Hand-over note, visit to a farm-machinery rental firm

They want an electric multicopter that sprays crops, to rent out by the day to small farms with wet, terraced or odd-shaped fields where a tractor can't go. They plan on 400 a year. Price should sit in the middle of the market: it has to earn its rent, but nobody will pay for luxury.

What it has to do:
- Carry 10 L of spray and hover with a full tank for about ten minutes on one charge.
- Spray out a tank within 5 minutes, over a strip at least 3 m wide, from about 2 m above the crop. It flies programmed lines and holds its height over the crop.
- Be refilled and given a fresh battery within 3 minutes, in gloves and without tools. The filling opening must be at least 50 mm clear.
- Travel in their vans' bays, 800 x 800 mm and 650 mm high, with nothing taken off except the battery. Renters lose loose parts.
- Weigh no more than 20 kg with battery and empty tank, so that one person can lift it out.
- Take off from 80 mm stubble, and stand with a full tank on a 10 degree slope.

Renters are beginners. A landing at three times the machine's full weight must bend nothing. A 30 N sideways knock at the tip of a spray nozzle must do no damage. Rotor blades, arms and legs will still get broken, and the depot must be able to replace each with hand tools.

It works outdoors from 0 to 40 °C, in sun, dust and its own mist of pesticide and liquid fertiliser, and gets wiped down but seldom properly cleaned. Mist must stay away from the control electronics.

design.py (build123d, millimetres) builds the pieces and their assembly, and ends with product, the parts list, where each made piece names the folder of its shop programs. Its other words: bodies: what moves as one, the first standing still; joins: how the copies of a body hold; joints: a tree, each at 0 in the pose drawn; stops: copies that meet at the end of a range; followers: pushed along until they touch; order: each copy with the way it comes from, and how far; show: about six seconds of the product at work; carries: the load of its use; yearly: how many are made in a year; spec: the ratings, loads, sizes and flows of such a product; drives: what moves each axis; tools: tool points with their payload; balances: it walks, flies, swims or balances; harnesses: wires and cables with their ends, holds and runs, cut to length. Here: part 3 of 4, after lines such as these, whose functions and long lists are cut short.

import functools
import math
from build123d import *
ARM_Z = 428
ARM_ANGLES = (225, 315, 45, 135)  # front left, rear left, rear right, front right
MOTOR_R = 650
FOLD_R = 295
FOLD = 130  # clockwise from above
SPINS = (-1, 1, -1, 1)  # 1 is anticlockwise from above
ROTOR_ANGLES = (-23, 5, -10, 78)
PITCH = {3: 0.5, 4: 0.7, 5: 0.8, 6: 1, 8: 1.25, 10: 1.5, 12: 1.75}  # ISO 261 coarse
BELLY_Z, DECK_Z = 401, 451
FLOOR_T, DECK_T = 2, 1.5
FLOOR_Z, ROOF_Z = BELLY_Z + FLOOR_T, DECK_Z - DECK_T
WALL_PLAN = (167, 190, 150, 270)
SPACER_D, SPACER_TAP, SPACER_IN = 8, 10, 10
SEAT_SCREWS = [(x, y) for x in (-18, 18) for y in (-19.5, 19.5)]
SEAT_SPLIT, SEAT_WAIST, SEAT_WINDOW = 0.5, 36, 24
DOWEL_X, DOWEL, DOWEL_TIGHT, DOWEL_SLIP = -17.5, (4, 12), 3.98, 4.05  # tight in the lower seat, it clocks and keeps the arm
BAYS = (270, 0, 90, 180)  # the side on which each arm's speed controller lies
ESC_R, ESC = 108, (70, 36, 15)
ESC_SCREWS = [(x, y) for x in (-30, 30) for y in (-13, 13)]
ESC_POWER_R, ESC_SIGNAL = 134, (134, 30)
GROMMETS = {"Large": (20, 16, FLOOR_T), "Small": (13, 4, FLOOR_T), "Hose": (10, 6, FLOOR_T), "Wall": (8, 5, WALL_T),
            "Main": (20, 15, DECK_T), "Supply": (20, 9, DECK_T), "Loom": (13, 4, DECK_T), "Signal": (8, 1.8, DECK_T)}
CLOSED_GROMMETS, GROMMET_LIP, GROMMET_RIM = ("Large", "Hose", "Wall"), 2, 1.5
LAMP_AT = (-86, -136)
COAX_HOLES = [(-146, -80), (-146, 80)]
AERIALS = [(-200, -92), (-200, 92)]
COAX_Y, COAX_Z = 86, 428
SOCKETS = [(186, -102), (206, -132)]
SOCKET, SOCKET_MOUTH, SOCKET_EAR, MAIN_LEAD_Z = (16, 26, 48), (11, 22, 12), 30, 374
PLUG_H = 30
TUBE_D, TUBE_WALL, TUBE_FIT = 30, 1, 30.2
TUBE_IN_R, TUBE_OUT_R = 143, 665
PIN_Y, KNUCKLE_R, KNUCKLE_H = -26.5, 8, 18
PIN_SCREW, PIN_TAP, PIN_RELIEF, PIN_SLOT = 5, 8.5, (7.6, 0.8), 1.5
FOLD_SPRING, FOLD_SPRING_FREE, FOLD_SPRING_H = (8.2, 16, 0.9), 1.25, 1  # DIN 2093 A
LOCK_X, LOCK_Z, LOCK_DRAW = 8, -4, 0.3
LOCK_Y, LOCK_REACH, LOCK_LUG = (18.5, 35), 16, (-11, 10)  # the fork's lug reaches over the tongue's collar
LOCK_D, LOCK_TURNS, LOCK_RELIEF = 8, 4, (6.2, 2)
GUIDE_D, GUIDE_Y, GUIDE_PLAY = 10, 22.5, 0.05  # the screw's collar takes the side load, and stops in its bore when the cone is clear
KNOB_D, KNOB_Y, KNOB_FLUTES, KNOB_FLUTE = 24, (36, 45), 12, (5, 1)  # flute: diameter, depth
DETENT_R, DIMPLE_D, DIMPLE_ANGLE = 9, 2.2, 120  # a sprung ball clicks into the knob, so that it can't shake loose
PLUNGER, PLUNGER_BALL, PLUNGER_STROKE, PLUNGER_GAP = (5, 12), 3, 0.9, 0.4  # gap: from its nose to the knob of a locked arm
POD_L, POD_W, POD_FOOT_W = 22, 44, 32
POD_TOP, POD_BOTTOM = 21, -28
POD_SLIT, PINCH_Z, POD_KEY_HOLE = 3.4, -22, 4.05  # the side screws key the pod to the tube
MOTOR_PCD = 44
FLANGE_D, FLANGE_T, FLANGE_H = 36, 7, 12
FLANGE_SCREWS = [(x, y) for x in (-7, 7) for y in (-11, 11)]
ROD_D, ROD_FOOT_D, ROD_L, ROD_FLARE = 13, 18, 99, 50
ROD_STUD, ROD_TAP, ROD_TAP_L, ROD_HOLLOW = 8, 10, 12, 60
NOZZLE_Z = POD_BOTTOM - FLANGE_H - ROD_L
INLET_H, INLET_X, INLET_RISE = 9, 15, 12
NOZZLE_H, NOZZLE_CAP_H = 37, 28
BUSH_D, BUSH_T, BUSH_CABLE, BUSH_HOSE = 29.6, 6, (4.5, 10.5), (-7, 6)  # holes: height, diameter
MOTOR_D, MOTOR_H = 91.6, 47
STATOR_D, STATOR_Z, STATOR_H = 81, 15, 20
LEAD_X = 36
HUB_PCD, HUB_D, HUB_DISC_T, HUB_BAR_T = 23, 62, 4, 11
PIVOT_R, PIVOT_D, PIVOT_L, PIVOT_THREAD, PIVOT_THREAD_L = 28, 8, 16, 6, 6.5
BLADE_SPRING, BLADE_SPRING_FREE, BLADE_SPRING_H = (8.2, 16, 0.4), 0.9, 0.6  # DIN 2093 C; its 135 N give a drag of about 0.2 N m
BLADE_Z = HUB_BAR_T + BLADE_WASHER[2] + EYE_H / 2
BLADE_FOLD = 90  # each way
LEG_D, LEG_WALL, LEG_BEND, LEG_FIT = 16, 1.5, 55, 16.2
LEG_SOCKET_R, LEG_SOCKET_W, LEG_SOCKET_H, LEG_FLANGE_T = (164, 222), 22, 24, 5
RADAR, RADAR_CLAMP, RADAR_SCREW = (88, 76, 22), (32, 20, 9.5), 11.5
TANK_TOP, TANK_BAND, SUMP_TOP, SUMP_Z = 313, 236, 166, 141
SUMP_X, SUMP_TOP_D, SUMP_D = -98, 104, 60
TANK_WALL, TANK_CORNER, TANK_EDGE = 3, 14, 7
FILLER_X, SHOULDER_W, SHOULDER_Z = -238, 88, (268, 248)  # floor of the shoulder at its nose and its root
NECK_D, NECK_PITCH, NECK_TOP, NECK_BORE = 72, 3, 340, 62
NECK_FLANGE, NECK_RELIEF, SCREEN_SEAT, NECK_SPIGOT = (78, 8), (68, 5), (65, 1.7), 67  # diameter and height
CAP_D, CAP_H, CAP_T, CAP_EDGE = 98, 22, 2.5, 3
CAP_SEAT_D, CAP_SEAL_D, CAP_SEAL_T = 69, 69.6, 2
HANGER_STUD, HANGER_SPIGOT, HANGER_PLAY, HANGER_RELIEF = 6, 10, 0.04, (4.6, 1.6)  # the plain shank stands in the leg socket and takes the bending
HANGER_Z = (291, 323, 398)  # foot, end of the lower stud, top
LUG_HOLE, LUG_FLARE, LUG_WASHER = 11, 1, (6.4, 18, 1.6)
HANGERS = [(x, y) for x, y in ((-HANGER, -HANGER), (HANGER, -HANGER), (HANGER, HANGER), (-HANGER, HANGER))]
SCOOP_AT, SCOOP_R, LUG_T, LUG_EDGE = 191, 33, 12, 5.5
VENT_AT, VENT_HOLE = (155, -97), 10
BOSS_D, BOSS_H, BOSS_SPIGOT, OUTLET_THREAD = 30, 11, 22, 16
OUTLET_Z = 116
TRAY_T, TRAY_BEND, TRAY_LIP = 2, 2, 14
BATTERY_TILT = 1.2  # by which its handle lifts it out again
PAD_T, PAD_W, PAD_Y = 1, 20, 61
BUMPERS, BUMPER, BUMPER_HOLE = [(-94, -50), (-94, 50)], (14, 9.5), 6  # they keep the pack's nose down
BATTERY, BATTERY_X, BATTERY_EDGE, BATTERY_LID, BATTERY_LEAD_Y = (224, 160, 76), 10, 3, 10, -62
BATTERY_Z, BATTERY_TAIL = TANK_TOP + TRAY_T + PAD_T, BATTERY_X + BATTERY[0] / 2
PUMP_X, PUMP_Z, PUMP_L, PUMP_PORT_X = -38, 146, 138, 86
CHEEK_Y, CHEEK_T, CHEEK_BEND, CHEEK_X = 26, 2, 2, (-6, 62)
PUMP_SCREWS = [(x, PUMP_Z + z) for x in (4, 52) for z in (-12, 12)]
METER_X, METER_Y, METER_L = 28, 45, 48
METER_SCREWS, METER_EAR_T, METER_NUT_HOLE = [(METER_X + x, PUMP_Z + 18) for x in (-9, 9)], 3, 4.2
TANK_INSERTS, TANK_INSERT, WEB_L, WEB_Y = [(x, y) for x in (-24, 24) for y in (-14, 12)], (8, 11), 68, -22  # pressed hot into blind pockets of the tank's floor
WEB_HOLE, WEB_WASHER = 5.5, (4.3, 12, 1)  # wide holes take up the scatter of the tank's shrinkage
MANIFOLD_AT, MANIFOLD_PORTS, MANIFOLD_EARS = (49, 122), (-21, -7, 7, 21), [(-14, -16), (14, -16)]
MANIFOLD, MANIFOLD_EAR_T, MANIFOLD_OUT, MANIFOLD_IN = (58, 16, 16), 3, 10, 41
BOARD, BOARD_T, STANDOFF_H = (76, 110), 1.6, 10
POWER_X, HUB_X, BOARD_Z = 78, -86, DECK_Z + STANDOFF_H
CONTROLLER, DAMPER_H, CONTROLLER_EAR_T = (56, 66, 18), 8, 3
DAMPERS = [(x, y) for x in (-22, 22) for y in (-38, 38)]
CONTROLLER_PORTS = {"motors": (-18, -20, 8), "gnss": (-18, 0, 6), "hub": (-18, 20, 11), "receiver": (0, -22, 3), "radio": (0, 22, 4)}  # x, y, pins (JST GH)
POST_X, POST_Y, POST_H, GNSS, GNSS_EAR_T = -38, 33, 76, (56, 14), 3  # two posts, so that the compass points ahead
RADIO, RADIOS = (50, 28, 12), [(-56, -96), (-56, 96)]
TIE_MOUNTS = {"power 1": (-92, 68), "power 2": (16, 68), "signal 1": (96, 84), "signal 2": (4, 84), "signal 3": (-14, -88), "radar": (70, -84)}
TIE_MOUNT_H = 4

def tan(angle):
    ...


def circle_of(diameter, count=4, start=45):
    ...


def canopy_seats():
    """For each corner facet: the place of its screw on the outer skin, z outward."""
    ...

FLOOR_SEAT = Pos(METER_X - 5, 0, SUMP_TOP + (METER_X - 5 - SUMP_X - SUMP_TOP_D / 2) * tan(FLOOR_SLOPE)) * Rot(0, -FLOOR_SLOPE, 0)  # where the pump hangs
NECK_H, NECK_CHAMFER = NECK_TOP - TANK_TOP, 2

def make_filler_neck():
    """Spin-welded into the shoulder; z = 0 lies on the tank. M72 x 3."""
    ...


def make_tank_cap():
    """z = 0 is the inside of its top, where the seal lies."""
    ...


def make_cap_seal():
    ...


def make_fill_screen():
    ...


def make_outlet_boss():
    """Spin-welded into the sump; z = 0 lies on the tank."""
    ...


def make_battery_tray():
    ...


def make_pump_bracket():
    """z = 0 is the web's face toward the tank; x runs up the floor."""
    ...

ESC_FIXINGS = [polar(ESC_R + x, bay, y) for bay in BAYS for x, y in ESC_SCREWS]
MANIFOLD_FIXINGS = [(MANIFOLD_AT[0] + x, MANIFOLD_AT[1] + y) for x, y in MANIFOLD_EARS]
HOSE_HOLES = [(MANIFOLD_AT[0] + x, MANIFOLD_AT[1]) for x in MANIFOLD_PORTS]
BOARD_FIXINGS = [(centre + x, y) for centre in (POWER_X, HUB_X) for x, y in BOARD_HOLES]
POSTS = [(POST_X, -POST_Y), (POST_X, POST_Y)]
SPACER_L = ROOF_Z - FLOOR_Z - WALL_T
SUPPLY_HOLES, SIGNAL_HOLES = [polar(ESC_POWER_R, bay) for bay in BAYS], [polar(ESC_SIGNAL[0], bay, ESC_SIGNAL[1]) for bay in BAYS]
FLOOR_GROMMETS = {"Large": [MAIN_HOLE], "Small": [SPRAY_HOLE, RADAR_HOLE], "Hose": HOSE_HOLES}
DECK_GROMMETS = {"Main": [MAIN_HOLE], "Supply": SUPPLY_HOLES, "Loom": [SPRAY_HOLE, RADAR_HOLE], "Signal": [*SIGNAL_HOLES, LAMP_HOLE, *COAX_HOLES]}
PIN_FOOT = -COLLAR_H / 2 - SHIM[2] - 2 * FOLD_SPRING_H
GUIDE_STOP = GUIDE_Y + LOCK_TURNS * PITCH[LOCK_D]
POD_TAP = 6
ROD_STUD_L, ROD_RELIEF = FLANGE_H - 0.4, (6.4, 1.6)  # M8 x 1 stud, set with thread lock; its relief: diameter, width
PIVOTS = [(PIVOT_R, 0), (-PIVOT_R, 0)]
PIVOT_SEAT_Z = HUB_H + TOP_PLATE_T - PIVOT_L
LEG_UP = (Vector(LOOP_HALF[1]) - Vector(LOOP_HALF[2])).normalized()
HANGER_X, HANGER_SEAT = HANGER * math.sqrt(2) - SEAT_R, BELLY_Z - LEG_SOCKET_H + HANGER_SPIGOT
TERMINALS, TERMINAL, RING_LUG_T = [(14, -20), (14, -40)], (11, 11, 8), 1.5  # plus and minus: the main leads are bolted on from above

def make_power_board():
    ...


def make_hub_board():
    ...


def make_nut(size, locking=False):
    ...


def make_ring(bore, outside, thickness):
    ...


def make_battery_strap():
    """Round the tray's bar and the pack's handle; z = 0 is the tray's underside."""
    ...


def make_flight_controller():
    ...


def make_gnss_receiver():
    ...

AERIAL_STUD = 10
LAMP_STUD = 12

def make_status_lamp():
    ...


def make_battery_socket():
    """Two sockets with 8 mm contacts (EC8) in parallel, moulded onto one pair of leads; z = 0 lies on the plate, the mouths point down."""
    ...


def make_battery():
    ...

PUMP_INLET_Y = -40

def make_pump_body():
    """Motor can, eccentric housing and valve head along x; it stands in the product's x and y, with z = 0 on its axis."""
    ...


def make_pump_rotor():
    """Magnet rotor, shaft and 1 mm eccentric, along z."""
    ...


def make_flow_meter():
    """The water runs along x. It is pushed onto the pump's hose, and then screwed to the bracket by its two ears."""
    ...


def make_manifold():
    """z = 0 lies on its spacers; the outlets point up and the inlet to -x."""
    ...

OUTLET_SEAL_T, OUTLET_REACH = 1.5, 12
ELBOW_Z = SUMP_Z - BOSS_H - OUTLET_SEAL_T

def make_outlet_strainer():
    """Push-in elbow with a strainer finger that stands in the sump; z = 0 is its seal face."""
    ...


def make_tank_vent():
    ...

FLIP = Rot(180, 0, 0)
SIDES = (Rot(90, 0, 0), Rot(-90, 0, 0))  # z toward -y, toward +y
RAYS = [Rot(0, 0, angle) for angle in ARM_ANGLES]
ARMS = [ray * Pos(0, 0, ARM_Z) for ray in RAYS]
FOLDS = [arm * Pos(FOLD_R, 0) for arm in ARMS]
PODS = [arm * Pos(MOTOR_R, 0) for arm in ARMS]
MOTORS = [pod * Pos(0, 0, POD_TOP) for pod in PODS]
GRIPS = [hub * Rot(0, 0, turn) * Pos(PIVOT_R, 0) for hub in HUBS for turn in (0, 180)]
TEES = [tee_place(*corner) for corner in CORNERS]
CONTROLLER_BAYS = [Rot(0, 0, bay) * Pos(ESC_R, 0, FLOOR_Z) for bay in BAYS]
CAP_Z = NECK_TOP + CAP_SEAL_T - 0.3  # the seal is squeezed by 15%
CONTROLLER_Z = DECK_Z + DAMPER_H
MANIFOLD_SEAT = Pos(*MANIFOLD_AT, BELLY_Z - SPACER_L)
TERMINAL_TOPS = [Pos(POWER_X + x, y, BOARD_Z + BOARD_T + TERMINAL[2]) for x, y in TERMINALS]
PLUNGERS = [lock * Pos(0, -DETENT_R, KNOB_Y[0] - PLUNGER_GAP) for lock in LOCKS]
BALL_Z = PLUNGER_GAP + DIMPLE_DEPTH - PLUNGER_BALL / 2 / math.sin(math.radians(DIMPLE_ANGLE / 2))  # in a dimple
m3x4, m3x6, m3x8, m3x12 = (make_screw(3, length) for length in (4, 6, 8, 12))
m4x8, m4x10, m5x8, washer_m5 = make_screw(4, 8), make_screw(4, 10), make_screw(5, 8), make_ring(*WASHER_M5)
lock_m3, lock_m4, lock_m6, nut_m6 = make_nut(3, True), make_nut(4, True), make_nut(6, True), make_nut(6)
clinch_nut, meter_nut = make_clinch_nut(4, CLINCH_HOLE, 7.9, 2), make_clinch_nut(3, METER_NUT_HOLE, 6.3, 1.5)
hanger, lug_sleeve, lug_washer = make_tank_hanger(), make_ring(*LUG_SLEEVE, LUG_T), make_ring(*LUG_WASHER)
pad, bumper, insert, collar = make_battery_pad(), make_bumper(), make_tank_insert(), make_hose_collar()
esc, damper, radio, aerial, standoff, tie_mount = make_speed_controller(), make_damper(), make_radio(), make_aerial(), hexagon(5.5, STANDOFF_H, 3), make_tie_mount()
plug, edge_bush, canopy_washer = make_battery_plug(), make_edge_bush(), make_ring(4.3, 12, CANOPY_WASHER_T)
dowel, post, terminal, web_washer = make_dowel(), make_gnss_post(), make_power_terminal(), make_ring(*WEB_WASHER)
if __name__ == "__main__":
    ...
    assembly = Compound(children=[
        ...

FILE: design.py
        Pos(FILLER_X, 0, TANK_TOP) * make_filler_neck(),  # Filler neck-1
        Pos(FILLER_X, 0, NECK_TOP - SCREEN_SEAT[1]) * make_fill_screen(),  # Fill screen-1
        Pos(FILLER_X, 0, CAP_Z - CAP_SEAL_T) * make_cap_seal(),  # Cap seal-1
        Pos(FILLER_X, 0, CAP_Z) * make_tank_cap(),  # Tank cap-1
        Pos(*VENT_AT, TANK_TOP) * make_tank_vent(),  # Tank vent-1
        Pos(SUMP_X, 0, SUMP_Z) * make_outlet_boss(),  # Outlet boss-1
        Pos(SUMP_X, 0, ELBOW_Z) * make_ring(OUTLET_THREAD + 0.2, 22, OUTLET_SEAL_T + 0.3),  # Outlet seal-1
        Pos(SUMP_X, 0, ELBOW_Z) * make_outlet_strainer(),  # Outlet strainer-1
        Pos(SUMP_X + OUTLET_REACH, 0, OUTLET_Z) * Rot(0, 90, 0) * collar,  # Outlet collar-1
        *[Pos(x, y, HANGER_SEAT) * hanger for x, y in HANGERS],  # Tank hanger
        *[Pos(x, y, TANK_TOP + TRAY_T) * nut_m6 for x, y in HANGERS],  # Hanger nut, thread lock
        *[Pos(x, y, TANK_TOP - LUG_T) * lug_sleeve for x, y in HANGERS],  # Lug sleeve
        *[Pos(x, y, TANK_TOP - LUG_T) * FLIP * lug_washer for x, y in HANGERS],  # Lug washer
        *[Pos(x, y, TANK_TOP - LUG_T - LUG_WASHER[2]) * FLIP * lock_m6 for x, y in HANGERS],  # Lug nut
        Pos(0, 0, TANK_TOP) * make_battery_tray(),  # Battery tray-1
        *[Pos(BATTERY_X, y, TANK_TOP + TRAY_T) * pad for y in (-PAD_Y, PAD_Y)],  # Battery pad
        Pos(BATTERY_X, 0, BATTERY_Z) * make_battery(),  # Battery-1
        Pos(0, 0, TANK_TOP) * make_battery_strap(),  # Battery strap-1
        *[Pos(x, y, BELLY_Z) * bumper for x, y in BUMPERS],  # Battery bumper
        Pos(0, 0, BELLY_Z) * make_battery_socket(),  # Battery socket-1
        *[Pos(x, y, FLOOR_Z) * m3x12 for x, y in SOCKETS],  # Socket screw, nylon patch
        *[Pos(x, y, BELLY_Z - SOCKET[2]) * plug for x, y in SOCKETS],  # Battery plug
        *[FLOOR_SEAT * Pos(x, y) * insert for x, y in TANK_INSERTS],  # Tank insert
        FLOOR_SEAT * make_pump_bracket(),  # Pump bracket-1
        *[FLOOR_SEAT * Pos(x, y, -CHEEK_T) * FLIP * web_washer for x, y in TANK_INSERTS],  # Pump bracket washer
        *[FLOOR_SEAT * Pos(x, y, -CHEEK_T - WEB_WASHER[2]) * FLIP * m4x10 for x, y in TANK_INSERTS],  # Pump bracket screw, nylon patch
        Pos(0, 0, PUMP_Z) * make_pump_body(),  # Pump body-1
        Pos(PUMP_X, 0, PUMP_Z) * Rot(0, 90, 0) * make_pump_rotor(),  # Pump shaft-1
        Pos(PUMP_PORT_X, PUMP_INLET_Y + 10, PUMP_Z) * SIDES[0] * collar,  # Pump collar-1
        *[Pos(x, CHEEK_Y + CHEEK_T, z) * SIDES[1] * m3x8 for x, z in PUMP_SCREWS],  # Pump screw, nylon patch
        Pos(METER_X, METER_Y, PUMP_Z) * make_flow_meter(),  # Flow meter-1
        *[Pos(x, CHEEK_Y, z) * SIDES[0] * meter_nut for x, z in METER_SCREWS],  # Meter nut
        *[Pos(x, CHEEK_Y + CHEEK_T + METER_EAR_T, z) * SIDES[1] * m3x8 for x, z in METER_SCREWS],  # Meter screw, nylon patch
        MANIFOLD_SEAT * make_manifold(),  # Manifold-1
        *[at * esc for at in CONTROLLER_BAYS],  # Speed controller
        *[Pos(x, y, BELLY_Z) * FLIP * m3x8 for x, y in ESC_FIXINGS],  # Controller screw, thread lock
        *[Pos(x, y, z) * turn * m4x10 for z, turn in ((FLOOR_Z, Location()), (BELLY_Z - SPACER_L - MANIFOLD_EAR_T, FLIP)) for x, y in MANIFOLD_FIXINGS],  # Manifold screw, nylon patch
        *[Pos(x, y, DECK_Z) * standoff for x, y in BOARD_FIXINGS],  # Standoff
        *[Pos(x, y, DECK_Z) * damper for x, y in DAMPERS],  # Damper
        *[Pos(x, y, ROOF_Z) * FLIP * m3x6 for x, y in BOARD_FIXINGS],  # Standoff screw, thread lock
        *[Pos(x, y, ROOF_Z) * FLIP * m3x4 for x, y in DAMPERS],  # Damper foot screw, thread lock
        Pos(POWER_X, 0, BOARD_Z) * make_power_board(),  # Power board-1
        *[at * Pos(0, 0, -TERMINAL[2]) * terminal for at in TERMINAL_TOPS],  # Power terminal
        *[at * Pos(0, 0, RING_LUG_T) * m5x8 for at in TERMINAL_TOPS],  # Terminal screw, nylon patch
        Pos(HUB_X, 0, BOARD_Z) * make_hub_board(),  # Hub board-1
        *[Pos(x, y, BOARD_Z + BOARD_T) * m3x6 for x, y in BOARD_FIXINGS],  # Board screw, thread lock
        Pos(0, 0, CONTROLLER_Z) * make_flight_controller(),  # Flight controller-1
        *[Pos(x, y, CONTROLLER_Z + CONTROLLER_EAR_T) * m3x6 for x, y in DAMPERS],  # Damper screw, thread lock
        *[Pos(x, y, DECK_Z) * post for x, y in POSTS],  # GNSS post
        *[Pos(x, y, z) * turn * m4x10 for z, turn in ((ROOF_Z, FLIP), (DECK_Z + POST_H + GNSS_EAR_T, Location())) for x, y in POSTS],  # Post screw, nylon patch
        Pos(POST_X, 0, DECK_Z + POST_H) * make_gnss_receiver(),  # GNSS receiver-1
        Pos(*RADIOS[0], DECK_Z) * radio,  # Control receiver-1
        Pos(*RADIOS[1], DECK_Z) * radio,  # Data radio-1
        *[Pos(x, y, BELLY_Z) * aerial for x, y in AERIALS],  # Aerial
        *[Pos(x, y, FLOOR_Z) * nut_m6 for x, y in AERIALS],  # Aerial nut, thread lock
        Pos(*LAMP_AT, BELLY_Z) * make_status_lamp(),  # Status lamp-1
        Pos(*LAMP_AT, FLOOR_Z) * make_nut(8),  # Lamp nut, thread lock-1
        *[Pos(x, y, DECK_Z) * tie_mount for x, y in TIE_MOUNTS.values()],  # Tie mount
    ])


# ---------------------------------------------------------------- product

def point(place, *own):
    return [round(v, 3) for v in (place * Pos(*own)).position]


def way(place, *own):
    return [round(v, 5) for v in ((place * Pos(*own)).position - place.position).normalized()]


def copies(piece, count, start=1):
    return [f"{piece}-{n}" for n in range(start, start + count)]


def on_arm(n, piece, each=1):
    return copies(piece, each, (n - 1) * each + 1)


def made(folder, material, finish, **more):
    return {"folder": folder, "material": material, "finish": finish, **more}


def unit(name, material, finish, grams, **more):
    return {"bought": name, "material": material, "finish": finish, "grams": grams, **more}


def stock(name, finish="stainless steel"):
    return {"bought": name, "material": "stainless steel A2", "finish": finish}


def thread(size, start, end, male=False, pitch=None):
    return {"male": male, "d": size, "pitch": pitch or PITCH[size], "from": list(start), "to": list(end)}


def tapped(size, places, z0, z1, male=False, pitch=None):
    return [thread(size, (x, y, z0), (x, y, z1), male, pitch) for x, y in places]


def put(names, direction, travel=60):
    return {"put": [names] if isinstance(names, str) else names, "from": list(direction), "travel": travel}


def group(name, first, *steps):
    return {"group": name, "steps": [{"put": [first]}, *steps]}


ABOVE, BELOW, MIDDLE = (0, 0, 1), (0, 0, -1), [(0, 0)]
ALLOY, STRONG, SHEET, BLACK = "aluminium 6061-T6", "aluminium 7075-T6", "aluminium 5052-H32", "black anodised"
MOTOR = "brushless outrunner motor 8120, 110 KV, 36N42P, 44.4 V 2700 W, sensorless, with two sealed 6901 bearings"
NOZZLE = "spray nozzle with push-in banjo inlet, strainer, anti-drip valve and 110-015 fan tip, 0.6 L/min at 3 bar"
PUMP = "diaphragm pump with brushless motor and its driver, PWM input, 44.4 V 28 W, 3500 rpm, 3.5 L/min open, 2.4 L/min at 3 bar, with bypass valve"
STRAINER = "push-in elbow M16x1.5 with 50 mesh strainer, 10 mm hose"
DETENT = "ball spring plunger M5 x 12, slotted, 6 to 12 N"
NUMBERS = (1, 2, 3, 4)

PIECES = {
    "Lower plate": made("lower_plate", ALLOY, BLACK),
    "Upper plate": made("upper_plate", ALLOY, BLACK),
    "Front wall": made("front_wall", SHEET, BLACK),
    "Rear wall": made("rear_wall", SHEET, BLACK),
    "Side wall": made("side_wall", SHEET, BLACK),
    "Spacer": made("spacer", ALLOY, BLACK, threads=tapped(4, MIDDLE, 0, SPACER_TAP) + tapped(4, MIDDLE, SPACER_L, SPACER_L - SPACER_TAP)),
    "Lower seat": made("lower_seat", ALLOY, BLACK),
    "Upper seat": made("upper_seat", ALLOY, BLACK, threads=tapped(4, SEAT_SCREWS, SEAT_SPLIT, ROOF_Z - ARM_Z)),
    "Front canopy bracket": made("front_canopy_bracket", SHEET, "aluminium"),
    "Rear canopy bracket": made("rear_canopy_bracket", SHEET, "aluminium"),
    "Canopy": made("canopy", "ASA", "white plastic"),
    "Inner tube": made("inner_tube", STRONG, BLACK),
    "Outer tube": made("outer_tube", STRONG, BLACK),
    "Fold fork": made("fold_fork", STRONG, BLACK, threads=[thread(size, (LOCK_X, start, z), (LOCK_X, LOCK_Y[1], z)) for size, start, z in ((LOCK_D, GUIDE_STOP, LOCK_Z), (PLUNGER[0], LOCK_Y[0], LOCK_Z + DETENT_R))]),
    "Fold tongue": made("fold_tongue", STRONG, BLACK),
    "Fold pin": made("fold_pin", "stainless steel 420", "stainless steel", threads=tapped(PIN_SCREW, MIDDLE, PIN_FOOT, PIN_FOOT + PIN_TAP)),
    "Lock screw": made("lock_screw", "stainless steel 303", "stainless steel", threads=tapped(LOCK_D, MIDDLE, KNOB_Y[0], GUIDE_Y + LOCK_RELIEF[1], True)),
    "Lock knob": made("lock_knob", ALLOY, BLACK),
    "End bush": made("end_bush", "rubber EPDM", "black rubber"),
    "Motor pod": made("motor_pod", ALLOY, BLACK, threads=tapped(3, FLANGE_SCREWS, POD_BOTTOM, POD_BOTTOM + POD_TAP)
                      + [thread(4, (0, s * POD_W / 2, 0), (0, s * TUBE_D / 2, 0)) for s in (-1, 1)] + [thread(4, (0, -POD_SLIT / 2, PINCH_Z), (0, -POD_FOOT_W / 2, PINCH_Z))]),
    "Rod flange": made("rod_flange", ALLOY, BLACK, threads=tapped(ROD_STUD, MIDDLE, -FLANGE_H, 0, pitch=1)),

    "Drop rod": made("drop_rod", STRONG, BLACK, threads=tapped(ROD_STUD, MIDDLE, ROD_RELIEF[1], ROD_STUD_L, True, 1) + tapped(ROD_TAP, MIDDLE, -ROD_L, ROD_TAP_L - ROD_L)),
    "Propeller hub": made("propeller_hub", STRONG, BLACK, threads=tapped(PIVOT_THREAD, PIVOTS, PIVOT_SEAT_Z, 0)),
    "Hub plate": made("hub_plate", STRONG, BLACK),
    "Propeller blade CW": made("blade_cw", "PA6-GF30", "#34363a plastic"),
    "Propeller blade CCW": made("blade_ccw", "PA6-GF30", "#34363a plastic"),
    "Landing loop": made("landing_loop", ALLOY, BLACK),
    "Skid sleeve": made("skid_sleeve", "rubber EPDM", "black rubber"),
    "Leg socket": made("leg_socket", ALLOY, BLACK, threads=tapped(HANGER_STUD, [(HANGER_X, 0)], HANGER_SPIGOT - LEG_SOCKET_H, 0)),
    "Tank hanger": made("tank_hanger", "alloy steel 42CrMo4", "blackened steel", threads=tapped(HANGER_STUD, MIDDLE, HANGER_Z[2] - HANGER_SEAT, HANGER_RELIEF[1], True)
                        + tapped(HANGER_STUD, MIDDLE, HANGER_Z[0] - HANGER_SEAT, HANGER_Z[1] - HANGER_SEAT - HANGER_RELIEF[1], True)),
    "Cross tube": made("cross_tube", ALLOY, BLACK),
    "Tee half A": made("tee_half_a", "PA6-GF30", "black plastic"),
    "Tee half B": made("tee_half_b", "PA6-GF30", "black plastic"),
    "Radar clamp": made("radar_clamp", ALLOY, BLACK),
    "Tank": made("tank", "HDPE", "#f1eee8 plastic"),
    "Filler neck": made("filler_neck", "HDPE", "#f1eee8 plastic", threads=tapped(NECK_D, MIDDLE, NECK_H, NECK_FLANGE[1] + NECK_RELIEF[1], True, NECK_PITCH)),
    "Fill screen": made("fill_screen", "PP", "white plastic"),
    "Cap seal": made("cap_seal", "rubber FKM", "black rubber"),
    "Tank cap": made("tank_cap", "PP", "#f1eee8 plastic", threads=tapped(NECK_D, MIDDLE, CAP_T - CAP_H, -CAP_SEAL_T - NECK_RELIEF[1], pitch=NECK_PITCH)),
    "Outlet boss": made("outlet_boss", "HDPE", "black plastic", threads=tapped(OUTLET_THREAD, MIDDLE, -BOSS_H, TANK_WALL, pitch=1.5)),
    "Battery tray": made("battery_tray", SHEET, "white paint"),
    "Battery pad": made("battery_pad", "PET", "white plastic"),
    "Pump bracket": made("pump_bracket", SHEET, BLACK),
    "GNSS post": made("gnss_post", ALLOY, BLACK, threads=tapped(4, MIDDLE, 0, SPACER_TAP) + tapped(4, MIDDLE, POST_H, POST_H - SPACER_TAP)),
    "Power board": made("power_board", "FR4", "green"),
    "Hub board": made("hub_board", "FR4", "green"),
    **{name: stock("ISO7380 M4x10") for name in ("Spacer screw, thread lock", "Deck screw, thread lock", "Bracket screw, thread lock", "Motor screw, thread lock", "Post screw, nylon patch",
                                                 "Pod screw, thread lock", "Pump bracket screw, nylon patch", "Manifold screw, nylon patch")},
    "Canopy screw, nylon patch": stock("ISO7380 M4x8", "white paint"),
    **{name: stock("ISO7380 M5x8") for name in ("Pin screw, thread lock", "Terminal screw, nylon patch")},
    **{name: stock("ISO7380 M3x8") for name in ("Pump screw, nylon patch", "Meter screw, nylon patch", "Controller screw, thread lock")},
    **{name: stock("ISO7380 M3x6") for name in ("Standoff screw, thread lock", "Board screw, thread lock", "Damper screw, thread lock")},
    **{name: stock("ISO7380 M3x12") for name in ("Flange screw, thread lock", "Tee screw", "Socket screw, nylon patch")},
    "Damper foot screw, thread lock": stock("ISO7380 M3x4"),
    "Radar screw, nylon patch": stock("ISO4762 M3x25", "blackened steel"),
    "Hub screw, thread lock": stock("ISO4762 M3x30", "blackened steel"),
    **{name: stock("ISO4762 M4x30", "blackened steel") for name in ("Pinch screw, thread lock", "Leg bolt")},
    "Seat screw, thread lock": stock("ISO4762 M4x40", "blackened steel"),
    "Tee nut": stock("ISO10511 M3", "blackened steel"),
    "Leg nut": stock("ISO10511 M4", "blackened steel"),
    "Lug nut": stock("ISO7040 M6"),
    "Hanger nut, thread lock": stock("ISO4032 M6", "blackened steel"),
    "Aerial nut, thread lock": stock("ISO4032 M6"),
    "Lamp nut, thread lock": stock("ISO4032 M8"),
    "Clinch nut": stock("CLINCH M4"),
    "Meter nut": stock("CLINCH M3"),
    "Pin washer": stock("ISO7089 M5"),
    "Seat dowel": stock("ISO2338 {}x{}".format(*DOWEL)),
    "Knob pin": unit("slotted spring pin 2 x 16, ISO 8752", "stainless spring steel 301", "stainless steel", 0.25, flexible=True),
    "Detent plunger, thread lock": unit(DETENT, "stainless steel 303", "stainless steel", 1, threads=tapped(PLUNGER[0], MIDDLE, 0, -PLUNGER[1], True)),
    "Detent ball": unit(DETENT, "stainless steel, hardened", "stainless steel", 0.1),
    "Lug sleeve": unit("spacer sleeve 6.2 x 10 x 12", "stainless steel A2", "stainless steel", 4.6),
    "Lug washer": unit("large washer M6, 6.4 x 18 x 1.6, ISO 7093", "stainless steel A2", "stainless steel", 2.8),
    "Pump bracket washer": unit("large washer M4, 4.3 x 12 x 1, ISO 7093", "stainless steel A2", "stainless steel", 0.8),
    "Fold washer": unit("shim washer 8 x 14 x 1, DIN 988", "stainless steel A2", "stainless steel", 0.8),
    "Fold disc spring": unit(f"disc spring 16 x 8.2 x 0.9, DIN 2093 A, {FOLD_SPRING_FREE} high when free", "stainless spring steel 301", "stainless steel", 1),
    "Pivot washer": unit("ptfe washer M8, 8.2 x 20 x 0.5", "PTFE", "white plastic", 0.3),
    "Pivot shim": unit("shim washer 8 x 14 x 0.5, DIN 988", "stainless steel A2", "stainless steel", 0.4),
    "Pivot disc spring": unit(f"disc spring 16 x 8.2 x 0.4, DIN 2093 C, {BLADE_SPRING_FREE} high when free", "stainless spring steel 301", "stainless steel", 0.5, flexible=True),
    "Pivot sleeve": unit("bush 8 x 10 x 8, knurled outside for moulding in", "phosphor bronze", "bronze", 2),
    "Pivot bolt, thread lock": unit("low-head shoulder screw 8 x 16, M6, 12.9", "alloy steel, zinc flake", "blackened steel", 10, threads=tapped(PIVOT_THREAD, MIDDLE, -PIVOT_L, -PIVOT_L - PIVOT_THREAD_L, True)),
    **{name: unit("blind rivet 4 x 7, dome, aluminium, grip 1.5 to 3.5", "aluminium", "aluminium", 0.5, set=True) for name in ("Fork rivet", "Tongue rivet")},
    **{f"{size} grommet": unit(f"{'' if size in CLOSED_GROMMETS else 'slit '}EPDM grommet for a {hole} mm hole, {hole} x {bore}, {panel} mm panel", "rubber EPDM", "black rubber", 1)
       for size, (hole, bore, panel) in GROMMETS.items()},
    "Tank insert": unit("closed heat-set insert M4, knurled, for an 8 x 11 hole", "brass", "brass", 3.6, threads=tapped(4, MIDDLE, 0, TANK_INSERT[1] - 1.5)),
    "Battery bumper": unit("push-in rubber bumper 14 x 9.5 for a 6 mm hole", "rubber EPDM", "black rubber", 1.6),
    "Power terminal": unit("solder-in screw terminal M5, 100 A", "brass, tinned", "tin", 5, threads=tapped(5, MIDDLE, TERMINAL[2], 0.5)),
    "Standoff": unit("hexagon standoff M3 x 10, female-female, 5.5 across flats", "aluminium", "aluminium", 0.5, threads=tapped(3, MIDDLE, 0, STANDOFF_H)),
    "Damper": unit("rubber buffer mount 9 x 8 M3, two tapped holes", "silicone", "blue rubber", 1.5, threads=tapped(3, MIDDLE, 0, 3.6) + tapped(3, MIDDLE, DAMPER_H, 4.4)),
    "Edge bush": unit("flanged nylon bush for a 28 mm bore", "PA6", "black plastic", 1),
    "Canopy washer": unit("large nylon washer M4, 4.3 x 12 x 1", "PA6", "white plastic", 0.1),
    "Tie mount": unit("self-adhesive cable tie mount 13 x 13", "PA6", "black plastic", 0.4),
    "Canopy seal": unit("self-adhesive EPDM foam sealing strip 5 mm wide", "foam", "black foam", 3),
    "Battery strap": unit("hook-and-loop cinch strap 20 x 250", "fabric", "light grey fabric", 4),
    "Outlet seal": unit("flat sealing ring 16 x 22, FKM", "rubber FKM", "black rubber", 0.6),
    "Motor base": unit(MOTOR, "aluminium 7075", BLACK, 95, threads=tapped(4, circle_of(MOTOR_PCD), 0, 8)),
    "Motor stator": unit(MOTOR, "copper on silicon steel", "copper", 300),
    "Motor bearing outer ring": unit(MOTOR, "stainless steel", "steel", 7),
    "Motor bearing inner ring": unit(MOTOR, "stainless steel", "steel", 4),
    "Motor circlip": unit(MOTOR, "stainless steel", "steel", 0.5),
    "Motor magnet ring": unit(MOTOR, "magnets on steel", "steel", 135),
    "Motor bell": unit(MOTOR, "aluminium and steel", BLACK, 96, threads=tapped(3, circle_of(HUB_PCD), MOTOR_H, MOTOR_H - 7)),
    "Nozzle inlet": unit(NOZZLE, "acetal (POM)", "black plastic", 4),
    "Nozzle body": unit(NOZZLE, "acetal (POM)", "black plastic", 22, threads=tapped(ROD_TAP, MIDDLE, 0, 10, True) + tapped(16, MIDDLE, -NOZZLE_H, -NOZZLE_H - 12, True, 1.5)),
    "Nozzle cap": unit(NOZZLE, "acetal (POM)", "#12a07c plastic", 12, threads=tapped(16, MIDDLE, 0, -12, pitch=1.5)),
    "Pump body": unit(PUMP, "PP and steel", "black plastic", 250, threads=[thread(3, (x, CHEEK_Y, z - PUMP_Z), (x, CHEEK_Y - 7, z - PUMP_Z)) for x, z in PUMP_SCREWS]),
    "Pump shaft": unit(PUMP, "magnets on stainless steel", "stainless steel", 90),
    "Pump collar": unit(PUMP, "acetal (POM)", "#1f6fc0 plastic", 2),
    "Outlet strainer": unit(STRAINER, "PP", "black plastic", 14, threads=tapped(OUTLET_THREAD, MIDDLE, 0, 14, True, 1.5)),
    "Outlet collar": unit(STRAINER, "acetal (POM)", "#1f6fc0 plastic", 2),
    "Tank vent": unit("push-in breather valve for a 10 mm hole", "TPE", "#1c7a4a plastic", 2),
    "Flow meter": unit("turbine flow meter with empty-line sensor, 0.3 to 6 L/min, 5 V 0.1 W", "acetal (POM)", "black plastic", 35),
    "Manifold": unit("push-in manifold, one 8 mm inlet, four 6 mm outlets, 10 bar", "acetal (POM)", "black plastic", 25),
    "Speed controller": unit("potted field-oriented speed controller (ESC) in an aluminium case, 12S 80 A", "aluminium", BLACK, 100, threads=tapped(3, ESC_SCREWS, 0, 7)),
    "Flight controller": unit("agricultural flight controller with IMU, barometer, geofence and rotor-failure stop, 5 V 3 W", "aluminium", "grey anodised", 80),
    "GNSS receiver": unit("GNSS receiver with compass, 5 V 0.5 W", "ASA", "black plastic", 35),
    "Control receiver": unit("2.4 GHz remote control receiver with failsafe, S.BUS, 5 V 0.4 W", "ABS", "black plastic", 15),
    "Data radio": unit("telemetry radio, 5 V 1.5 W", "ABS", "dark grey plastic", 20),
    "Aerial": unit("whip aerial with M6 stud and coaxial lead", "TPU", "black plastic", 14, threads=tapped(6, MIDDLE, 0, AERIAL_STUD, True)),
    "Status lamp": unit("LED status lamp on an M8 stem, 5 V 0.5 W", "aluminium", BLACK, 16, threads=tapped(8, MIDDLE, 0, LAMP_STUD, True)),
    "Height radar": unit("24 GHz terrain radar, 1 to 10 m, 5 V 1.5 W, IP67", "ASA", "black plastic", 95, threads=tapped(3, [(-RADAR_SCREW, 0), (RADAR_SCREW, 0)], 0, -7)),
    "Battery": unit("hard-case lithium battery pack with handle, 12S, 44.4 V 16 Ah, 710 Wh, with protection circuit and thermistor", "PC", "#c4c6c6 plastic", 4000),
    "Battery socket": unit("twin EC8 panel socket in parallel, 2 x 120 A, with 16 mm2 leads", "PA6", "#3438a8 plastic", 55, threads=tapped(3, SOCKETS, 0, -11)),
    "Battery plug": unit("EC8 anti-spark plug, 120 A", "PA6", "#3438a8 plastic", 18),
}

MOTOR_FIXED = (("Motor base", 1), ("Motor stator", 1), ("Motor bearing outer ring", 2))
MOTOR_TURNING = (("Motor bell", 1), ("Motor magnet ring", 1), ("Motor bearing inner ring", 2), ("Motor circlip", 1))
NOZZLE_PARTS = (("Nozzle inlet", 1), ("Nozzle body", 1), ("Nozzle cap", 1))
ARM_PARTS = (("Fold tongue", 1), ("Tongue rivet", 2), ("Outer tube", 1), ("End bush", 1), ("Motor pod", 1), ("Pod screw, thread lock", 2), ("Pinch screw, thread lock", 1), ("Rod flange", 1),
             ("Flange screw, thread lock", 4), ("Drop rod", 1), ("Motor screw, thread lock", 4), *NOZZLE_PARTS, *MOTOR_FIXED)
ROTOR_PARTS = (("Propeller hub", 1), ("Hub plate", 1), ("Pivot washer", 2), ("Pivot shim", 2), ("Pivot disc spring", 2), ("Hub screw, thread lock", 4), ("Pivot bolt, thread lock", 2), *MOTOR_TURNING)
LOCK_PARTS = (("Lock screw", 1), ("Lock knob", 1), ("Knob pin", 1))


def parts_of(n, parts):
    return [name for piece, each in parts for name in on_arm(n, piece, each)]


def blades_of(n):
    return on_arm((n + 1) // 2, "Propeller blade CCW" if SPINS[n - 1] > 0 else "Propeller blade CW", 2)


def parked(n):
    """The hub across the arm, and both blades folded back along it, leading edges to the same side."""
    hand = SPINS[n - 1]
    return {f"rotor {n}": (ARM_ANGLES[n - 1] + hand * 90 - ROTOR_ANGLES[n - 1]) % 360, f"blade {n}a": hand * BLADE_FOLD, f"blade {n}b": -hand * BLADE_FOLD}


PARKED = {joint: angle for n in NUMBERS for joint, angle in parked(n).items()}
UNLOCKED = -360 * LOCK_TURNS
BALL_TRAVEL = [round(proud - BALL_Z - PLUNGER_BALL / 2, 2) for proud in (0, PLUNGER_STROKE)]
BODIES, JOINTS, JOINS, DRIVES, STOPS, FOLLOWERS = {"frame": ["Lower plate-1"], "pump shaft": ["Pump shaft-1"]}, [], [], [], [], []
for n, fold, motor in zip(NUMBERS, FOLDS, MOTORS):
    BODIES[f"lock {n}"] = parts_of(n, LOCK_PARTS)
    BODIES[f"detent {n}"] = [f"Detent ball-{n}"]
    BODIES[f"arm {n}"] = parts_of(n, ARM_PARTS)
    BODIES[f"rotor {n}"] = parts_of(n, ROTOR_PARTS)
    JOINTS += [{"name": f"lock {n}", "type": "screw", "on": "frame", "moves": f"lock {n}", "at": point(fold, LOCK_X, LOCK_Y[1], LOCK_Z), "axis": way(fold, 0, -1, 0), "pitch": PITCH[LOCK_D], "range": [UNLOCKED, 0]},
               {"name": f"detent {n}", "type": "slide", "on": "frame", "moves": f"detent {n}", "at": point(PLUNGERS[n - 1], 0, 0, BALL_Z), "axis": way(fold, 0, 1, 0), "range": BALL_TRAVEL},
               {"name": f"fold {n}", "type": "hinge", "on": "frame", "moves": f"arm {n}", "at": point(fold, 0, PIN_Y, 0), "axis": BELOW, "range": [0, FOLD],
                "after": {f"lock {n}": UNLOCKED, **PARKED}, "holds_by": [on_arm(n, "Fold washer", 3)[1], f"Fold tongue-{n}"]},  # in flight the lock screw holds it
               {"name": f"rotor {n}", "type": "hinge", "on": f"arm {n}", "moves": f"rotor {n}", "at": point(motor, 0, 0, STATOR_Z), "axis": ABOVE}]
    FOLLOWERS.append({"joint": f"detent {n}", "between": [f"Detent ball-{n}", f"Lock knob-{n}"], "toward": 1})
    for side, name, k in zip("ab", blades_of(n), (2 * n - 1, 2 * n)):
        BODIES[f"blade {n}{side}"] = [name, f"Pivot sleeve-{k}"]
        JOINS.append([name, f"Pivot sleeve-{k}", "overmould"])
        JOINTS.append({"name": f"blade {n}{side}", "type": "hinge", "on": f"rotor {n}", "moves": f"blade {n}{side}", "at": point(GRIPS[k - 1], 0, 0, BLADE_Z), "axis": ABOVE,
                       "range": [-BLADE_FOLD, BLADE_FOLD], "holds_by": [f"Pivot shim-{k}", name]})  # turning flings them straight against its drag
    STOPS += [{"joint": f"fold {n}", "at": angle, "between": [f"Fold tongue-{n}", f"Fold fork-{n}"]} for angle in (0, FOLD)]
    STOPS += [{"joint": f"lock {n}", "at": angle, "between": [f"Lock screw-{n}", f"Fold {half}-{n}"]} for angle, half in ((0, "tongue"), (UNLOCKED, "fork"))]
    DRIVES.append({"joint": f"rotor {n}", "by": [f"Motor stator-{n}", f"Motor magnet ring-{n}"], "rated": 2.5, "peak": 4.5, "speed": 4400 * 6})
    loop_name = f"Landing loop-{(n + 1) // 2}"
    JOINS += [[f"Inner tube-{n}", f"Fold fork-{n}", "glue"], [f"Outer tube-{n}", f"Fold tongue-{n}", "glue"], [f"Seat dowel-{n}", f"Lower seat-{n}", "press"],
              [f"Edge bush-{n}", f"Inner tube-{n}", "glue"], [f"Outer tube-{n}", f"Motor pod-{n}", "clamp"], [f"End bush-{n}", f"Outer tube-{n}", "press"], [f"Skid sleeve-{n}", loop_name, "press"],
              [f"Knob pin-{n}", f"Lock knob-{n}", "press"], [f"Knob pin-{n}", f"Lock screw-{n}", "press"], [f"Tank insert-{n}", "Tank-1", "press"]]
JOINTS.append({"name": "pump", "type": "hinge", "on": "frame", "moves": "pump shaft", "at": [PUMP_X + 40, 0, PUMP_Z], "axis": [1, 0, 0]})
DRIVES.append({"joint": "pump", "by": ["Pump body-1", "Pump shaft-1"], "rated": 0.06, "peak": 0.1, "speed": 3500 * 6})
CANOPY_BRACKETS = ["Front canopy bracket-1", "Rear canopy bracket-1", "Rear canopy bracket-2", "Front canopy bracket-2"]
TIES = dict(zip(TIE_MOUNTS, copies("Tie mount", len(TIE_MOUNTS))))
JOINS += [[f"Clinch nut-{n}", bracket, "press"] for n, bracket in zip(NUMBERS, CANOPY_BRACKETS)]  # the sheet flows into its groove
JOINS += [[f"Meter nut-{n}", "Pump bracket-1", "press"] for n in (1, 2)]  # the sheet flows into its groove
JOINS += [[f"Power terminal-{n}", "Power board-1", "solder"] for n in (1, 2)]
JOINS += [[name, "Upper plate-1", "glue"] for name in ["Canopy seal-1", "Control receiver-1", "Data radio-1", *TIES.values()]]  # adhesive backs and foam tape
JOINS += [[f"Battery pad-{n}", "Battery tray-1", "glue"] for n in (1, 2)]
JOINS += [["Battery strap-1", held, "tie"] for held in ("Battery-1", "Battery tray-1")]  # hook and loop, opened for each change of pack
JOINS += [[f"Battery plug-{n}", "Battery socket-1", "press"] for n in (1, 2)]  # their sprung contacts hold them, and a hand pulls them
JOINS += [["Filler neck-1", "Tank-1", "weld"], ["Outlet boss-1", "Tank-1", "weld"], ["Tank vent-1", "Tank-1", "snap"], ["Cap seal-1", "Tank cap-1", "press"]]

ORDER = [{"put": ["Lower plate-1"]}, put(["Large grommet-1", *copies("Hose grommet", 4), *copies("Speed controller", 4)], ABOVE),
         put(copies("Controller screw, thread lock", 16) + copies("Battery bumper", 2) + copies("Spacer", 2, 9), BELOW), put(copies("Manifold screw, nylon patch", 2), ABOVE),
         put("Manifold-1", BELOW), put(copies("Manifold screw, nylon patch", 2, 3), BELOW),
         put(copies("Aerial", 2) + ["Battery socket-1"], BELOW), put(copies("Aerial nut, thread lock", 2) + copies("Socket screw, nylon patch", 2), ABOVE)]
for side in (1, 2):  # each loop with its sleeves and sockets
    pair = (2 * side - 1, 2 * side)
    ORDER += [group(f"loop {side}", f"Landing loop-{side}", *[{"put": [f"Skid sleeve-{n}"], "along": f"Landing loop-{side}"} for n in pair],
                    *[step for n in pair for step in (put(f"Leg socket-{n}", way(RAYS[n - 1], -1, 0, 0)), put(f"Leg bolt-{n}", way(RAYS[n - 1], 0, 1, 0), 40),
                                                      put(f"Leg nut-{n}", way(RAYS[n - 1], 0, -1, 0), 30))]), put(f"@loop {side}", BELOW, 200)]
for n, arm in zip(NUMBERS, ARMS):  # arm roots
    ORDER += [group(f"seat {n}", f"Lower seat-{n}", put(f"Seat dowel-{n}", BELOW)), put(f"@seat {n}", ABOVE),
              group(f"root {n}", f"Inner tube-{n}", put(f"Edge bush-{n}", way(arm, -1, 0, 0)), put(f"Fold fork-{n}", way(arm, 1, 0, 0)),
                    *[put(name, way(arm, 0, s, 0), 20) for name, s in zip(on_arm(n, "Fork rivet", 2), (-1, 1))],
                    put([f"Detent plunger, thread lock-{n}", f"Detent ball-{n}"], way(arm, 0, -1, 0), 80), put(f"Lock screw-{n}", way(arm, 0, -1, 0), 90),
                    put(f"Lock knob-{n}", way(arm, 0, 1, 0), 20), put(f"Knob pin-{n}", way(arm, 1, 0, 0), 30)),
              put(f"@root {n}", ABOVE), put(f"Upper seat-{n}", ABOVE), put(on_arm(n, "Seat screw, thread lock", 4), BELOW)]
ORDER += [put("Status lamp-1", BELOW), put("Lamp nut, thread lock-1", ABOVE)]
for n, arm in zip(NUMBERS, ARMS):  # arms
    ORDER += [group(f"arm {n}", f"Motor pod-{n}", put(parts_of(n, MOTOR_FIXED + MOTOR_TURNING), ABOVE), put(on_arm(n, "Motor screw, thread lock", 4), BELOW),
                    put(f"Outer tube-{n}", way(arm, -1, 0, 0), 80), *[put(name, way(arm, 0, s, 0), 40) for name, s in zip(on_arm(n, "Pod screw, thread lock", 2), (-1, 1))],
                    put(f"Pinch screw, thread lock-{n}", way(arm, 0, 1, 0)), put(f"End bush-{n}", way(arm, 1, 0, 0)), put(f"Fold tongue-{n}", way(arm, -1, 0, 0)),
                    *[put(name, way(arm, 0, s, 0), 20) for name, s in zip(on_arm(n, "Tongue rivet", 2), (-1, 1))],
                    put(f"Rod flange-{n}", BELOW), put(on_arm(n, "Flange screw, thread lock", 4), BELOW), put(f"Drop rod-{n}", BELOW), put(parts_of(n, NOZZLE_PARTS), BELOW)),
              put(f"@arm {n}", way(arm, 1, 0, 0)),  # with the lock screw backed off to its stop
              put(on_arm(n, "Fold washer", 3)[:2], way(arm, 0, -1, 0), 20), put(f"Fold pin-{n}", ABOVE),
              *[put(name, BELOW, 20) for name in (f"Fold washer-{3 * n}", *on_arm(n, "Fold disc spring", 2), f"Pin washer-{n}", f"Pin screw, thread lock-{n}")]]
ORDER += [put(["Front wall-1", "Rear wall-1", *copies("Side wall", 2)], ABOVE), put(copies("Wall grommet", 2), (-1, 0, 0)), put(copies("Spacer", 8), ABOVE), put(copies("Spacer screw, thread lock", 8), BELOW),
          group("power", "Power board-1", put(copies("Power terminal", 2), ABOVE)),
          group("deck", "Upper plate-1",
                put(copies("Standoff", 8) + copies("Damper", 4) + copies("GNSS post", 2) + ["Control receiver-1", "Data radio-1", "Canopy seal-1", *TIES.values()], ABOVE),
                put(copies("Standoff screw, thread lock", 8) + copies("Damper foot screw, thread lock", 4) + copies("Post screw, nylon patch", 2), BELOW),
                put("@power", ABOVE, 100), put(["Hub board-1", "Flight controller-1"], ABOVE, 100),
                put(copies("Board screw, thread lock", 8) + copies("Damper screw, thread lock", 4), ABOVE, 100), put("GNSS receiver-1", ABOVE), put(copies("Post screw, nylon patch", 2, 3), ABOVE)),
          put("@deck", ABOVE, 120), put(copies("Deck screw, thread lock", 16), ABOVE), put(copies("Terminal screw, nylon patch", 2), ABOVE),
          put([name for size, places in DECK_GROMMETS.items() if size != "Loom" for name in copies(f"{size} grommet", len(places))], ABOVE, 10)]
for n, bracket, seat_at in zip(NUMBERS, CANOPY_BRACKETS, canopy_seats()):
    ORDER += [group(f"bracket {n}", bracket, {"put": [f"Clinch nut-{n}"], "path": [[1.5 * v for v in way(seat_at, 0, 0, -1)], [20 * v for v in way(seat_at, -1, 0, 0)]]}), put(f"@bracket {n}", ABOVE)]
FLOOR_OUT = way(FLOOR_SEAT, 0, 0, -1)
ORDER += [put(copies("Bracket screw, thread lock", 8), ABOVE), put(copies("Tank hanger", 4), BELOW), put(copies("Hanger nut, thread lock", 4), BELOW),
          group("tray", "Battery tray-1", put(copies("Battery pad", 2), ABOVE)), put("@tray", BELOW, 330),
          group("pump", "Pump bracket-1", put(copies("Meter nut", 2), (0, -1, 0), 10)),
          group("tank", "Tank-1", put(copies("Tank insert", 4), FLOOR_OUT), put("Filler neck-1", ABOVE), put("Outlet boss-1", BELOW), put("Outlet seal-1", BELOW),
                put(["Outlet strainer-1", "Outlet collar-1"], BELOW), put("Tank vent-1", ABOVE),
                put(copies("Lug sleeve", 4), ABOVE), put("@pump", FLOOR_OUT), put(copies("Pump bracket washer", 4), FLOOR_OUT), put(copies("Pump bracket screw, nylon patch", 4), FLOOR_OUT),
                {"put": ["Pump body-1", "Pump shaft-1", "Pump collar-1"], "path": [[0, -3, 0], [0, 0, -70]]}, put(copies("Pump screw, nylon patch", 4), (0, 1, 0)),
                {"put": ["Flow meter-1"], "path": [[0, 2, 0], [-16, 0, 0], [0, 0, -60]]}, put(copies("Meter screw, nylon patch", 2), (0, 1, 0))),
          put("@tank", BELOW, 360), put(copies("Lug washer", 4), BELOW, 100), put(copies("Lug nut", 4), BELOW, 100),
          put("Fill screen-1", ABOVE, 80), group("cap", "Tank cap-1", put("Cap seal-1", BELOW)), put("@cap", ABOVE)]
for cross, pair in ((1, (1, 4)), (2, (2, 3))):  # cross tubes
    outward = 2 * cross - 3
    inner_first = {n: (("A", 1), ("B", -1))[::1 if way(TEES[n - 1], 0, 0, 1)[0] * outward < 0 else -1] for n in pair}
    halves = [[put(f"Tee half {inner_first[n][k][0]}-{n}", way(TEES[n - 1], 0, 0, inner_first[n][k][1])) for n in pair] for k in (0, 1)]
    ORDER += halves[0] + [put(f"Cross tube-{cross}", (outward * LEG_UP.Z, 0, -LEG_UP.X))] + halves[1]
    ORDER += [put(on_arm(n, piece, 3), way(TEES[n - 1], 0, 0, s), 30) for n in pair for piece, s in (("Tee screw", 1), ("Tee nut", -1))]
ORDER += [put("Radar clamp-1", ABOVE), put("Radar clamp-2", BELOW), put("Height radar-1", BELOW), put(copies("Radar screw, nylon patch", 2), ABOVE),
          put(copies("Loom grommet", 2), ABOVE, 10), put(copies("Small grommet", 2), BELOW, 10),
          put("Canopy-1", ABOVE, 130), *[put(f"{name}-{n}", way(seat_at, 0, 0, 1), 30) for n, seat_at in zip(NUMBERS, canopy_seats()) for name in ("Canopy washer", "Canopy screw, nylon patch")],
          {**put("Battery-1", (1, 0, tan(BATTERY_TILT)), 420), "turn": {"at": [BATTERY_TAIL - BATTERY[0], 0, BATTERY_Z], "axis": [0, -1, 0], "angle": BATTERY_TILT}},
          {"put": ["Battery strap-1"], "in_place": "tied"}, put(copies("Battery plug", 2), BELOW, 30)]
for n in NUMBERS:  # the propellers come last
    ORDER += [group(f"blade {n}{side}", name, put(sleeve, ABOVE)) for side in "ab" for name, sleeve in [BODIES[f"blade {n}{side}"]]]
    ORDER += [put(names, ABOVE) for names in (f"Propeller hub-{n}", on_arm(n, "Pivot washer", 2), f"@blade {n}a", f"@blade {n}b", on_arm(n, "Pivot shim", 2), on_arm(n, "Pivot disc spring", 2),
                                              f"Hub plate-{n}", on_arm(n, "Hub screw, thread lock", 4) + on_arm(n, "Pivot bolt, thread lock", 2))]

# Wiring and hoses
# 44.4 V, 76 A in a laden hover and 205 A for a second or two: pack, its two plugs (the main switch), main leads, power board. No fuse lies before the rotors; the pack protects itself.
# Each motor, 27 A in hover and 52 A at 4.5 N m: its speed controller, by the motor leads, whose bullets are sealed in glue-lined shrink sleeve.
# Each speed controller: rotor supply from the power board, rotor signal from the hub board. The transmitter disarms them.
# Flight supply, 44.4 V behind a 1 A fuse: one converter on the hub board, 5 V 1.2 A, for the flight controller, its GNSS receiver and both radios. No lead of it leaves the canopy.
# Spray supply, 44.4 V behind a 3 A fuse: the pump, 0.7 A behind a 1.5 A fuse, by the spray loom; and a second converter, 5 V, which backs up the flight controller
# and feeds the radar behind one 0.5 A fuse, the flow meter and the lamp behind another.
# Either 5 V feed reaches the flight controller on two contacts each way, as a JST GH contact bears 1 A.
# Leads and hoses run unbroken through the folds; the slack that folding takes lies in a bow between the plates.
HOVER_AMPS, PHASE_AMPS, FLIGHT_AMPS = 19, 27, 1.2
PLUS_X, MINUS_X, PLUS_Y, MINUS_Y = (1, 0, 0), (-1, 0, 0), (0, 1, 0), (0, -1, 0)
WIRED = "Deck screw, thread lock-16"
COLOURS = ("white", "yellow", "green", "blue", "orange", "violet", "grey")


def end(on, by, at, out, place=Location(), row=None, **more):
    return {"on": on, "by": by, "at": point(place, *at), "out": way(place, *out), **({"row": way(place, *row)} if row else {}), **more}


def on_board(name, reference):
    return {"board": f"{name} board-1", "ref": reference, "out": ABOVE, "keyed": "label and length"}


def port(name):
    x, y, pins = CONTROLLER_PORTS[name]
    return end("Flight controller-1", f"JST GH {pins}", (x, y, CONTROLLER_Z + CONTROLLER[2]), ABOVE, row=PLUS_Y, keyed="label and length")


def tie(name, across):
    """On that mount, for a bundle so thick."""
    return {"tie": TIES[name], "at": [*TIE_MOUNTS[name], DECK_Z + TIE_MOUNT_H + across / 2], "along": PLUS_X}


def grommet(size, place):
    """The grommet that grips a lead at that hole."""
    places, z = (DECK_GROMMETS[size], DECK_Z - DECK_T / 2) if size in DECK_GROMMETS else (FLOOR_GROMMETS[size], FLOOR_Z - FLOOR_T / 2)
    name = f"{size} grommet-{places.index(place) + 1}"
    return {"by": name, "at": [*place, z], "along": ABOVE, **({} if size in CLOSED_GROMMETS else {"after": name})}


def led(place, *points):
    return [point(place, *p) for p in points]


def rising(hole, *heights):
    return [[*hole, z] for z in heights]


def signals(nets, size="AWG26", amps=0.3, ends="ab"):
    """Pin to pin, with the supply first and the return last."""
    names, spare = nets.split(), iter(COLOURS)
    colours = ["red" if net[0] == "+" else "black" if net == "GND" else next(spare) for net in names]
    return [[net, f"{ends[0]}.{pin}", f"{ends[1]}.{pin}", f"{size} {colour}", amps if colour in ("red", "black") else 0.01] for pin, (net, colour) in enumerate(zip(names, colours), 1)]


def harness(name, after, a, b, via, cover=None, holds=None, **content):
    return {"name": name, "after": after, "ends": {"a": a, "b": b}, "holds": holds or {}, "runs": [{"via": ["a", *via, "b"], **({"cover": cover} if cover else {})}], **content}


def hose(outside):
    return [{"kind": f"clear PU hose {outside}x{outside - 2}", "d": outside, "from": "a", "to": "b"}]


HARNESSES = []
# From a motor to the arm's end, in a wide loop at the front and a short turn at the rear: outlet, way out, free length, points
FRONT_LOOP = ((LEAD_X + 6, 0, POD_TOP), PLUS_X, 176, [(72, -1, 16), (92, -4, -10), (72, -9, -29), (48, -8, -13), (28, -1, 3)])
REAR_TURN = ((LEAD_X + 3, 0, POD_TOP - 4), (-1, 0, -1.2), 31, [(28, 0, 8)])
# For each speed controller: the first free length, the way on from the deck, and its ties
POWER_WAYS = [(174, [[12, -118, 492], [48, -70, 516]], {}), (119, [[134, 0, 490], [114, 0, 514]], {}), (184, [[14, 118, 492], [60, 68, 515]], {}),
              (124, [[-136, 22, 480], [-128, 56, 468], "t1", 112, "t2", 135, [44, 70, 474], [58, 62, 508], [63, 42, 516]], {"t1": tie("power 1", 9), "t2": tie("power 2", 9)})]
SIGNAL_WAYS = [(84, [[24, -120, 468], [6, -92, 459], "t1", 95, [-34, -74, 464], [-62, -56, 486]], {"t1": tie("signal 3", 2)}),
               (89, [[132, 44, 468], [118, 78, 459], "t1", 95, "t2", 105, [-18, 80, 468], [-58, 54, 486]], {"t1": tie("signal 1", 2), "t2": tie("signal 2", 2)}),
               (134, [[-38, 120, 476], [-74, 60, 488]], {}), (59, [[-134, -30, 470], [-126, -34, 484]], {})]
# For each nozzle hose: its outlet of the manifold, its free length from the arm's end, and its bow between the plates
HOSE_WAYS = [(2, 885, [[-30, -64, 436], [24, -42, 438], [52, 14, 438]]), (3, 811, [[72, -52, 434], [112, -10, 438], [112, 28, 438], [76, 64, 438]]),
             (0, 682, [[62, 64, 426], [38, 66, 428]]), (1, 762, [[-45, 52, 436], [0, 44, 439], [34, 62, 439]])]
for n, arm, pod_at, bay, bay_at in zip(NUMBERS, ARMS, PODS, BAYS, CONTROLLER_BAYS):
    esc_name, bush_x = f"Speed controller-{n}", TUBE_OUT_R - BUSH_T / 2
    grips = [{"bush": {"by": f"End bush-{n}", "at": point(arm, bush_x, 0, z), "along": way(arm, *PLUS_X)}} for z, _ in (BUSH_CABLE, BUSH_HOSE)]
    inside = [led(arm, *[(r, 0, z) for r in (MOTOR_R - 40, FOLD_R, TUBE_IN_R + 4)]) for z, _ in (BUSH_CABLE, BUSH_HOSE)]
    outlet, out, free, loop_points = FRONT_LOOP if pod_at.position.X < 0 else REAR_TURN
    (power_first, power_way, power_ties), (signal_first, signal_way, signal_ties) = POWER_WAYS[n - 1], SIGNAL_WAYS[n - 1]
    branch, hose_length, bow = HOSE_WAYS[n - 1]
    x, y = HOSE_HOLES[branch]
    HARNESSES += [
        harness(f"Motor leads {n}", f"Fold pin-{n}", end(f"Motor base-{n}", "lead", outlet, out, pod_at, PLUS_Y, pitch=4.8),
                end(esc_name, "bullet", (-ESC[0] / 2, 0, ESC[2] / 2), MINUS_X, bay_at, PLUS_Y, pitch=6, amps=60, mm2=4),
                [free, *led(pod_at, *loop_points), "bush", 717, *inside[0],
                 *led(arm, (124, -8, 0), (106, -34, -6), (76, -42, -14), (42, -18, -16), (29, 14, -16))], "braid", grips[0],
                wires=[[f"{phase}{n}", f"a.{pin}", f"b.{pin}", "AWG12 silicone black", PHASE_AMPS] for pin, phase in enumerate("UVW", 1)]),
        harness(f"Nozzle hose {n}", f"Fold pin-{n}", end(f"Nozzle inlet-{n}", "fitting", (INLET_X, 0, NOZZLE_Z + INLET_RISE), ABOVE, pod_at),
                end("Manifold-1", "fitting", (MANIFOLD_PORTS[branch], 0, MANIFOLD_OUT), ABOVE, MANIFOLD_SEAT),
                [155, *led(pod_at, (20, 1, -90), (38, 5, -48), (38, 4, -18)), "bush", hose_length, *inside[1], *led(arm, (116, 0, -3)), *bow, [x, y - 29, 435], [x, y - 6, 425], "floor", 36.5],
                None, {**grips[1], "floor": grommet("Hose", (x, y))}, cables=hose(6)),
        harness(f"Rotor supply {n}", WIRED, end(esc_name, "lead", (ESC_POWER_R - ESC_R, 0, ESC[2]), ABOVE, bay_at, PLUS_Y, pitch=5), on_board("Power", f"J{n + 1}"),
                [33, "deck", power_first, *power_way], None, {"deck": grommet("Supply", SUPPLY_HOLES[n - 1]), **power_ties},
                wires=[["GND", "a.1", "b.1", "AWG12 silicone black", HOVER_AMPS], ["VBAT", "a.2", "b.2", "AWG12 silicone red", HOVER_AMPS]]),
        harness(f"Rotor signal {n}", WIRED, end(esc_name, "lead", (ESC_SIGNAL[0] - ESC_R, ESC[1] / 2, ESC[2] / 2), PLUS_Y, bay_at, PLUS_X), on_board("Hub", f"J1{n}"),
                [50, *rising(SIGNAL_HOLES[n - 1], ARM_Z), "deck", signal_first, *signal_way], "twisted", {"deck": grommet("Signal", SIGNAL_HOLES[n - 1]), **signal_ties},
                wires=signals(f"M{n} GND", amps=0.01))]
for n, (x, y), z, run in zip((1, 2), SOCKETS, (345, 366), ([205, [165, -60, 345], [204, -52, 328], [210, -66, 294], [196, -92, 288]],
                                                           [245, [195, -64, 366], [234, -80, 334], [232, -104, 292], [212, -126, 292]])):
    HARNESSES.append(harness(f"Battery leads {n}", "Battery plug-2", end("Battery-1", "lead", (BATTERY_TAIL, BATTERY_LEAD_Y, z), PLUS_X, row=PLUS_Y, pitch=7),
                             end("Battery socket-1", "bullet", (x, y, BELLY_Z - SOCKET[2] - PLUG_H), BELOW, row=PLUS_Y, drawn=f"Battery plug-{n}", pitch=11, amps=120, mm2=16), run,
                             wires=[["VBAT", "a.1", "b.1", "AWG8 silicone red", 2 * HOVER_AMPS], ["GND", "a.2", "b.2", "AWG8 silicone black", 2 * HOVER_AMPS]]))
for n, name, socket_name, nets, (x, y), hole, stud in zip((1, 2), ("Control receiver", "Data radio"), ("receiver", "radio"), ("+5V SBUS GND", "+5V RADIO_TX RADIO_RX GND"), RADIOS, COAX_HOLES, AERIALS):
    s = 2 * n - 3
    HARNESSES += [harness(f"{name} lead", WIRED, end(f"{name}-1", "lead", (x + RADIO[0] / 2, y + 4 * s, DECK_Z + 8), PLUS_X, row=PLUS_Y), port(socket_name),
                          [130, [-12, 96 * s, 470], [-2, 62 * s, 496], [0, 34 * s, 500]], "twisted", wires=signals(nets)),
                  harness(f"Aerial lead {n}", WIRED, end(f"Aerial-{n}", "lead", (*stud, BELLY_Z + AERIAL_STUD), ABOVE), end(f"{name}-1", "U.FL", (x - 20, y, DECK_Z + RADIO[2]), ABOVE, exit=MINUS_X),
                          [82, [stud[0] + 6, stud[1], COAX_Z - 4], [-WALL_PLAN[0], COAX_Y * s, COAX_Z], [hole[0] - 4, hole[1], COAX_Z + 6], "deck", 84, [hole[0] + 14, hole[1] + 4 * s, 468]],
                          None, {"deck": grommet("Signal", hole)}, cables=[{"kind": "coax", "d": 1.4, "from": "a", "to": "b"}])]
RADAR_CABLE_D, SPRAY_LOOM_D = 3.6, 5
LEG_SIDE = Vector(0, LEG_UP.Z, -LEG_UP.Y).normalized() * (LEG_D + RADAR_CABLE_D) / 2
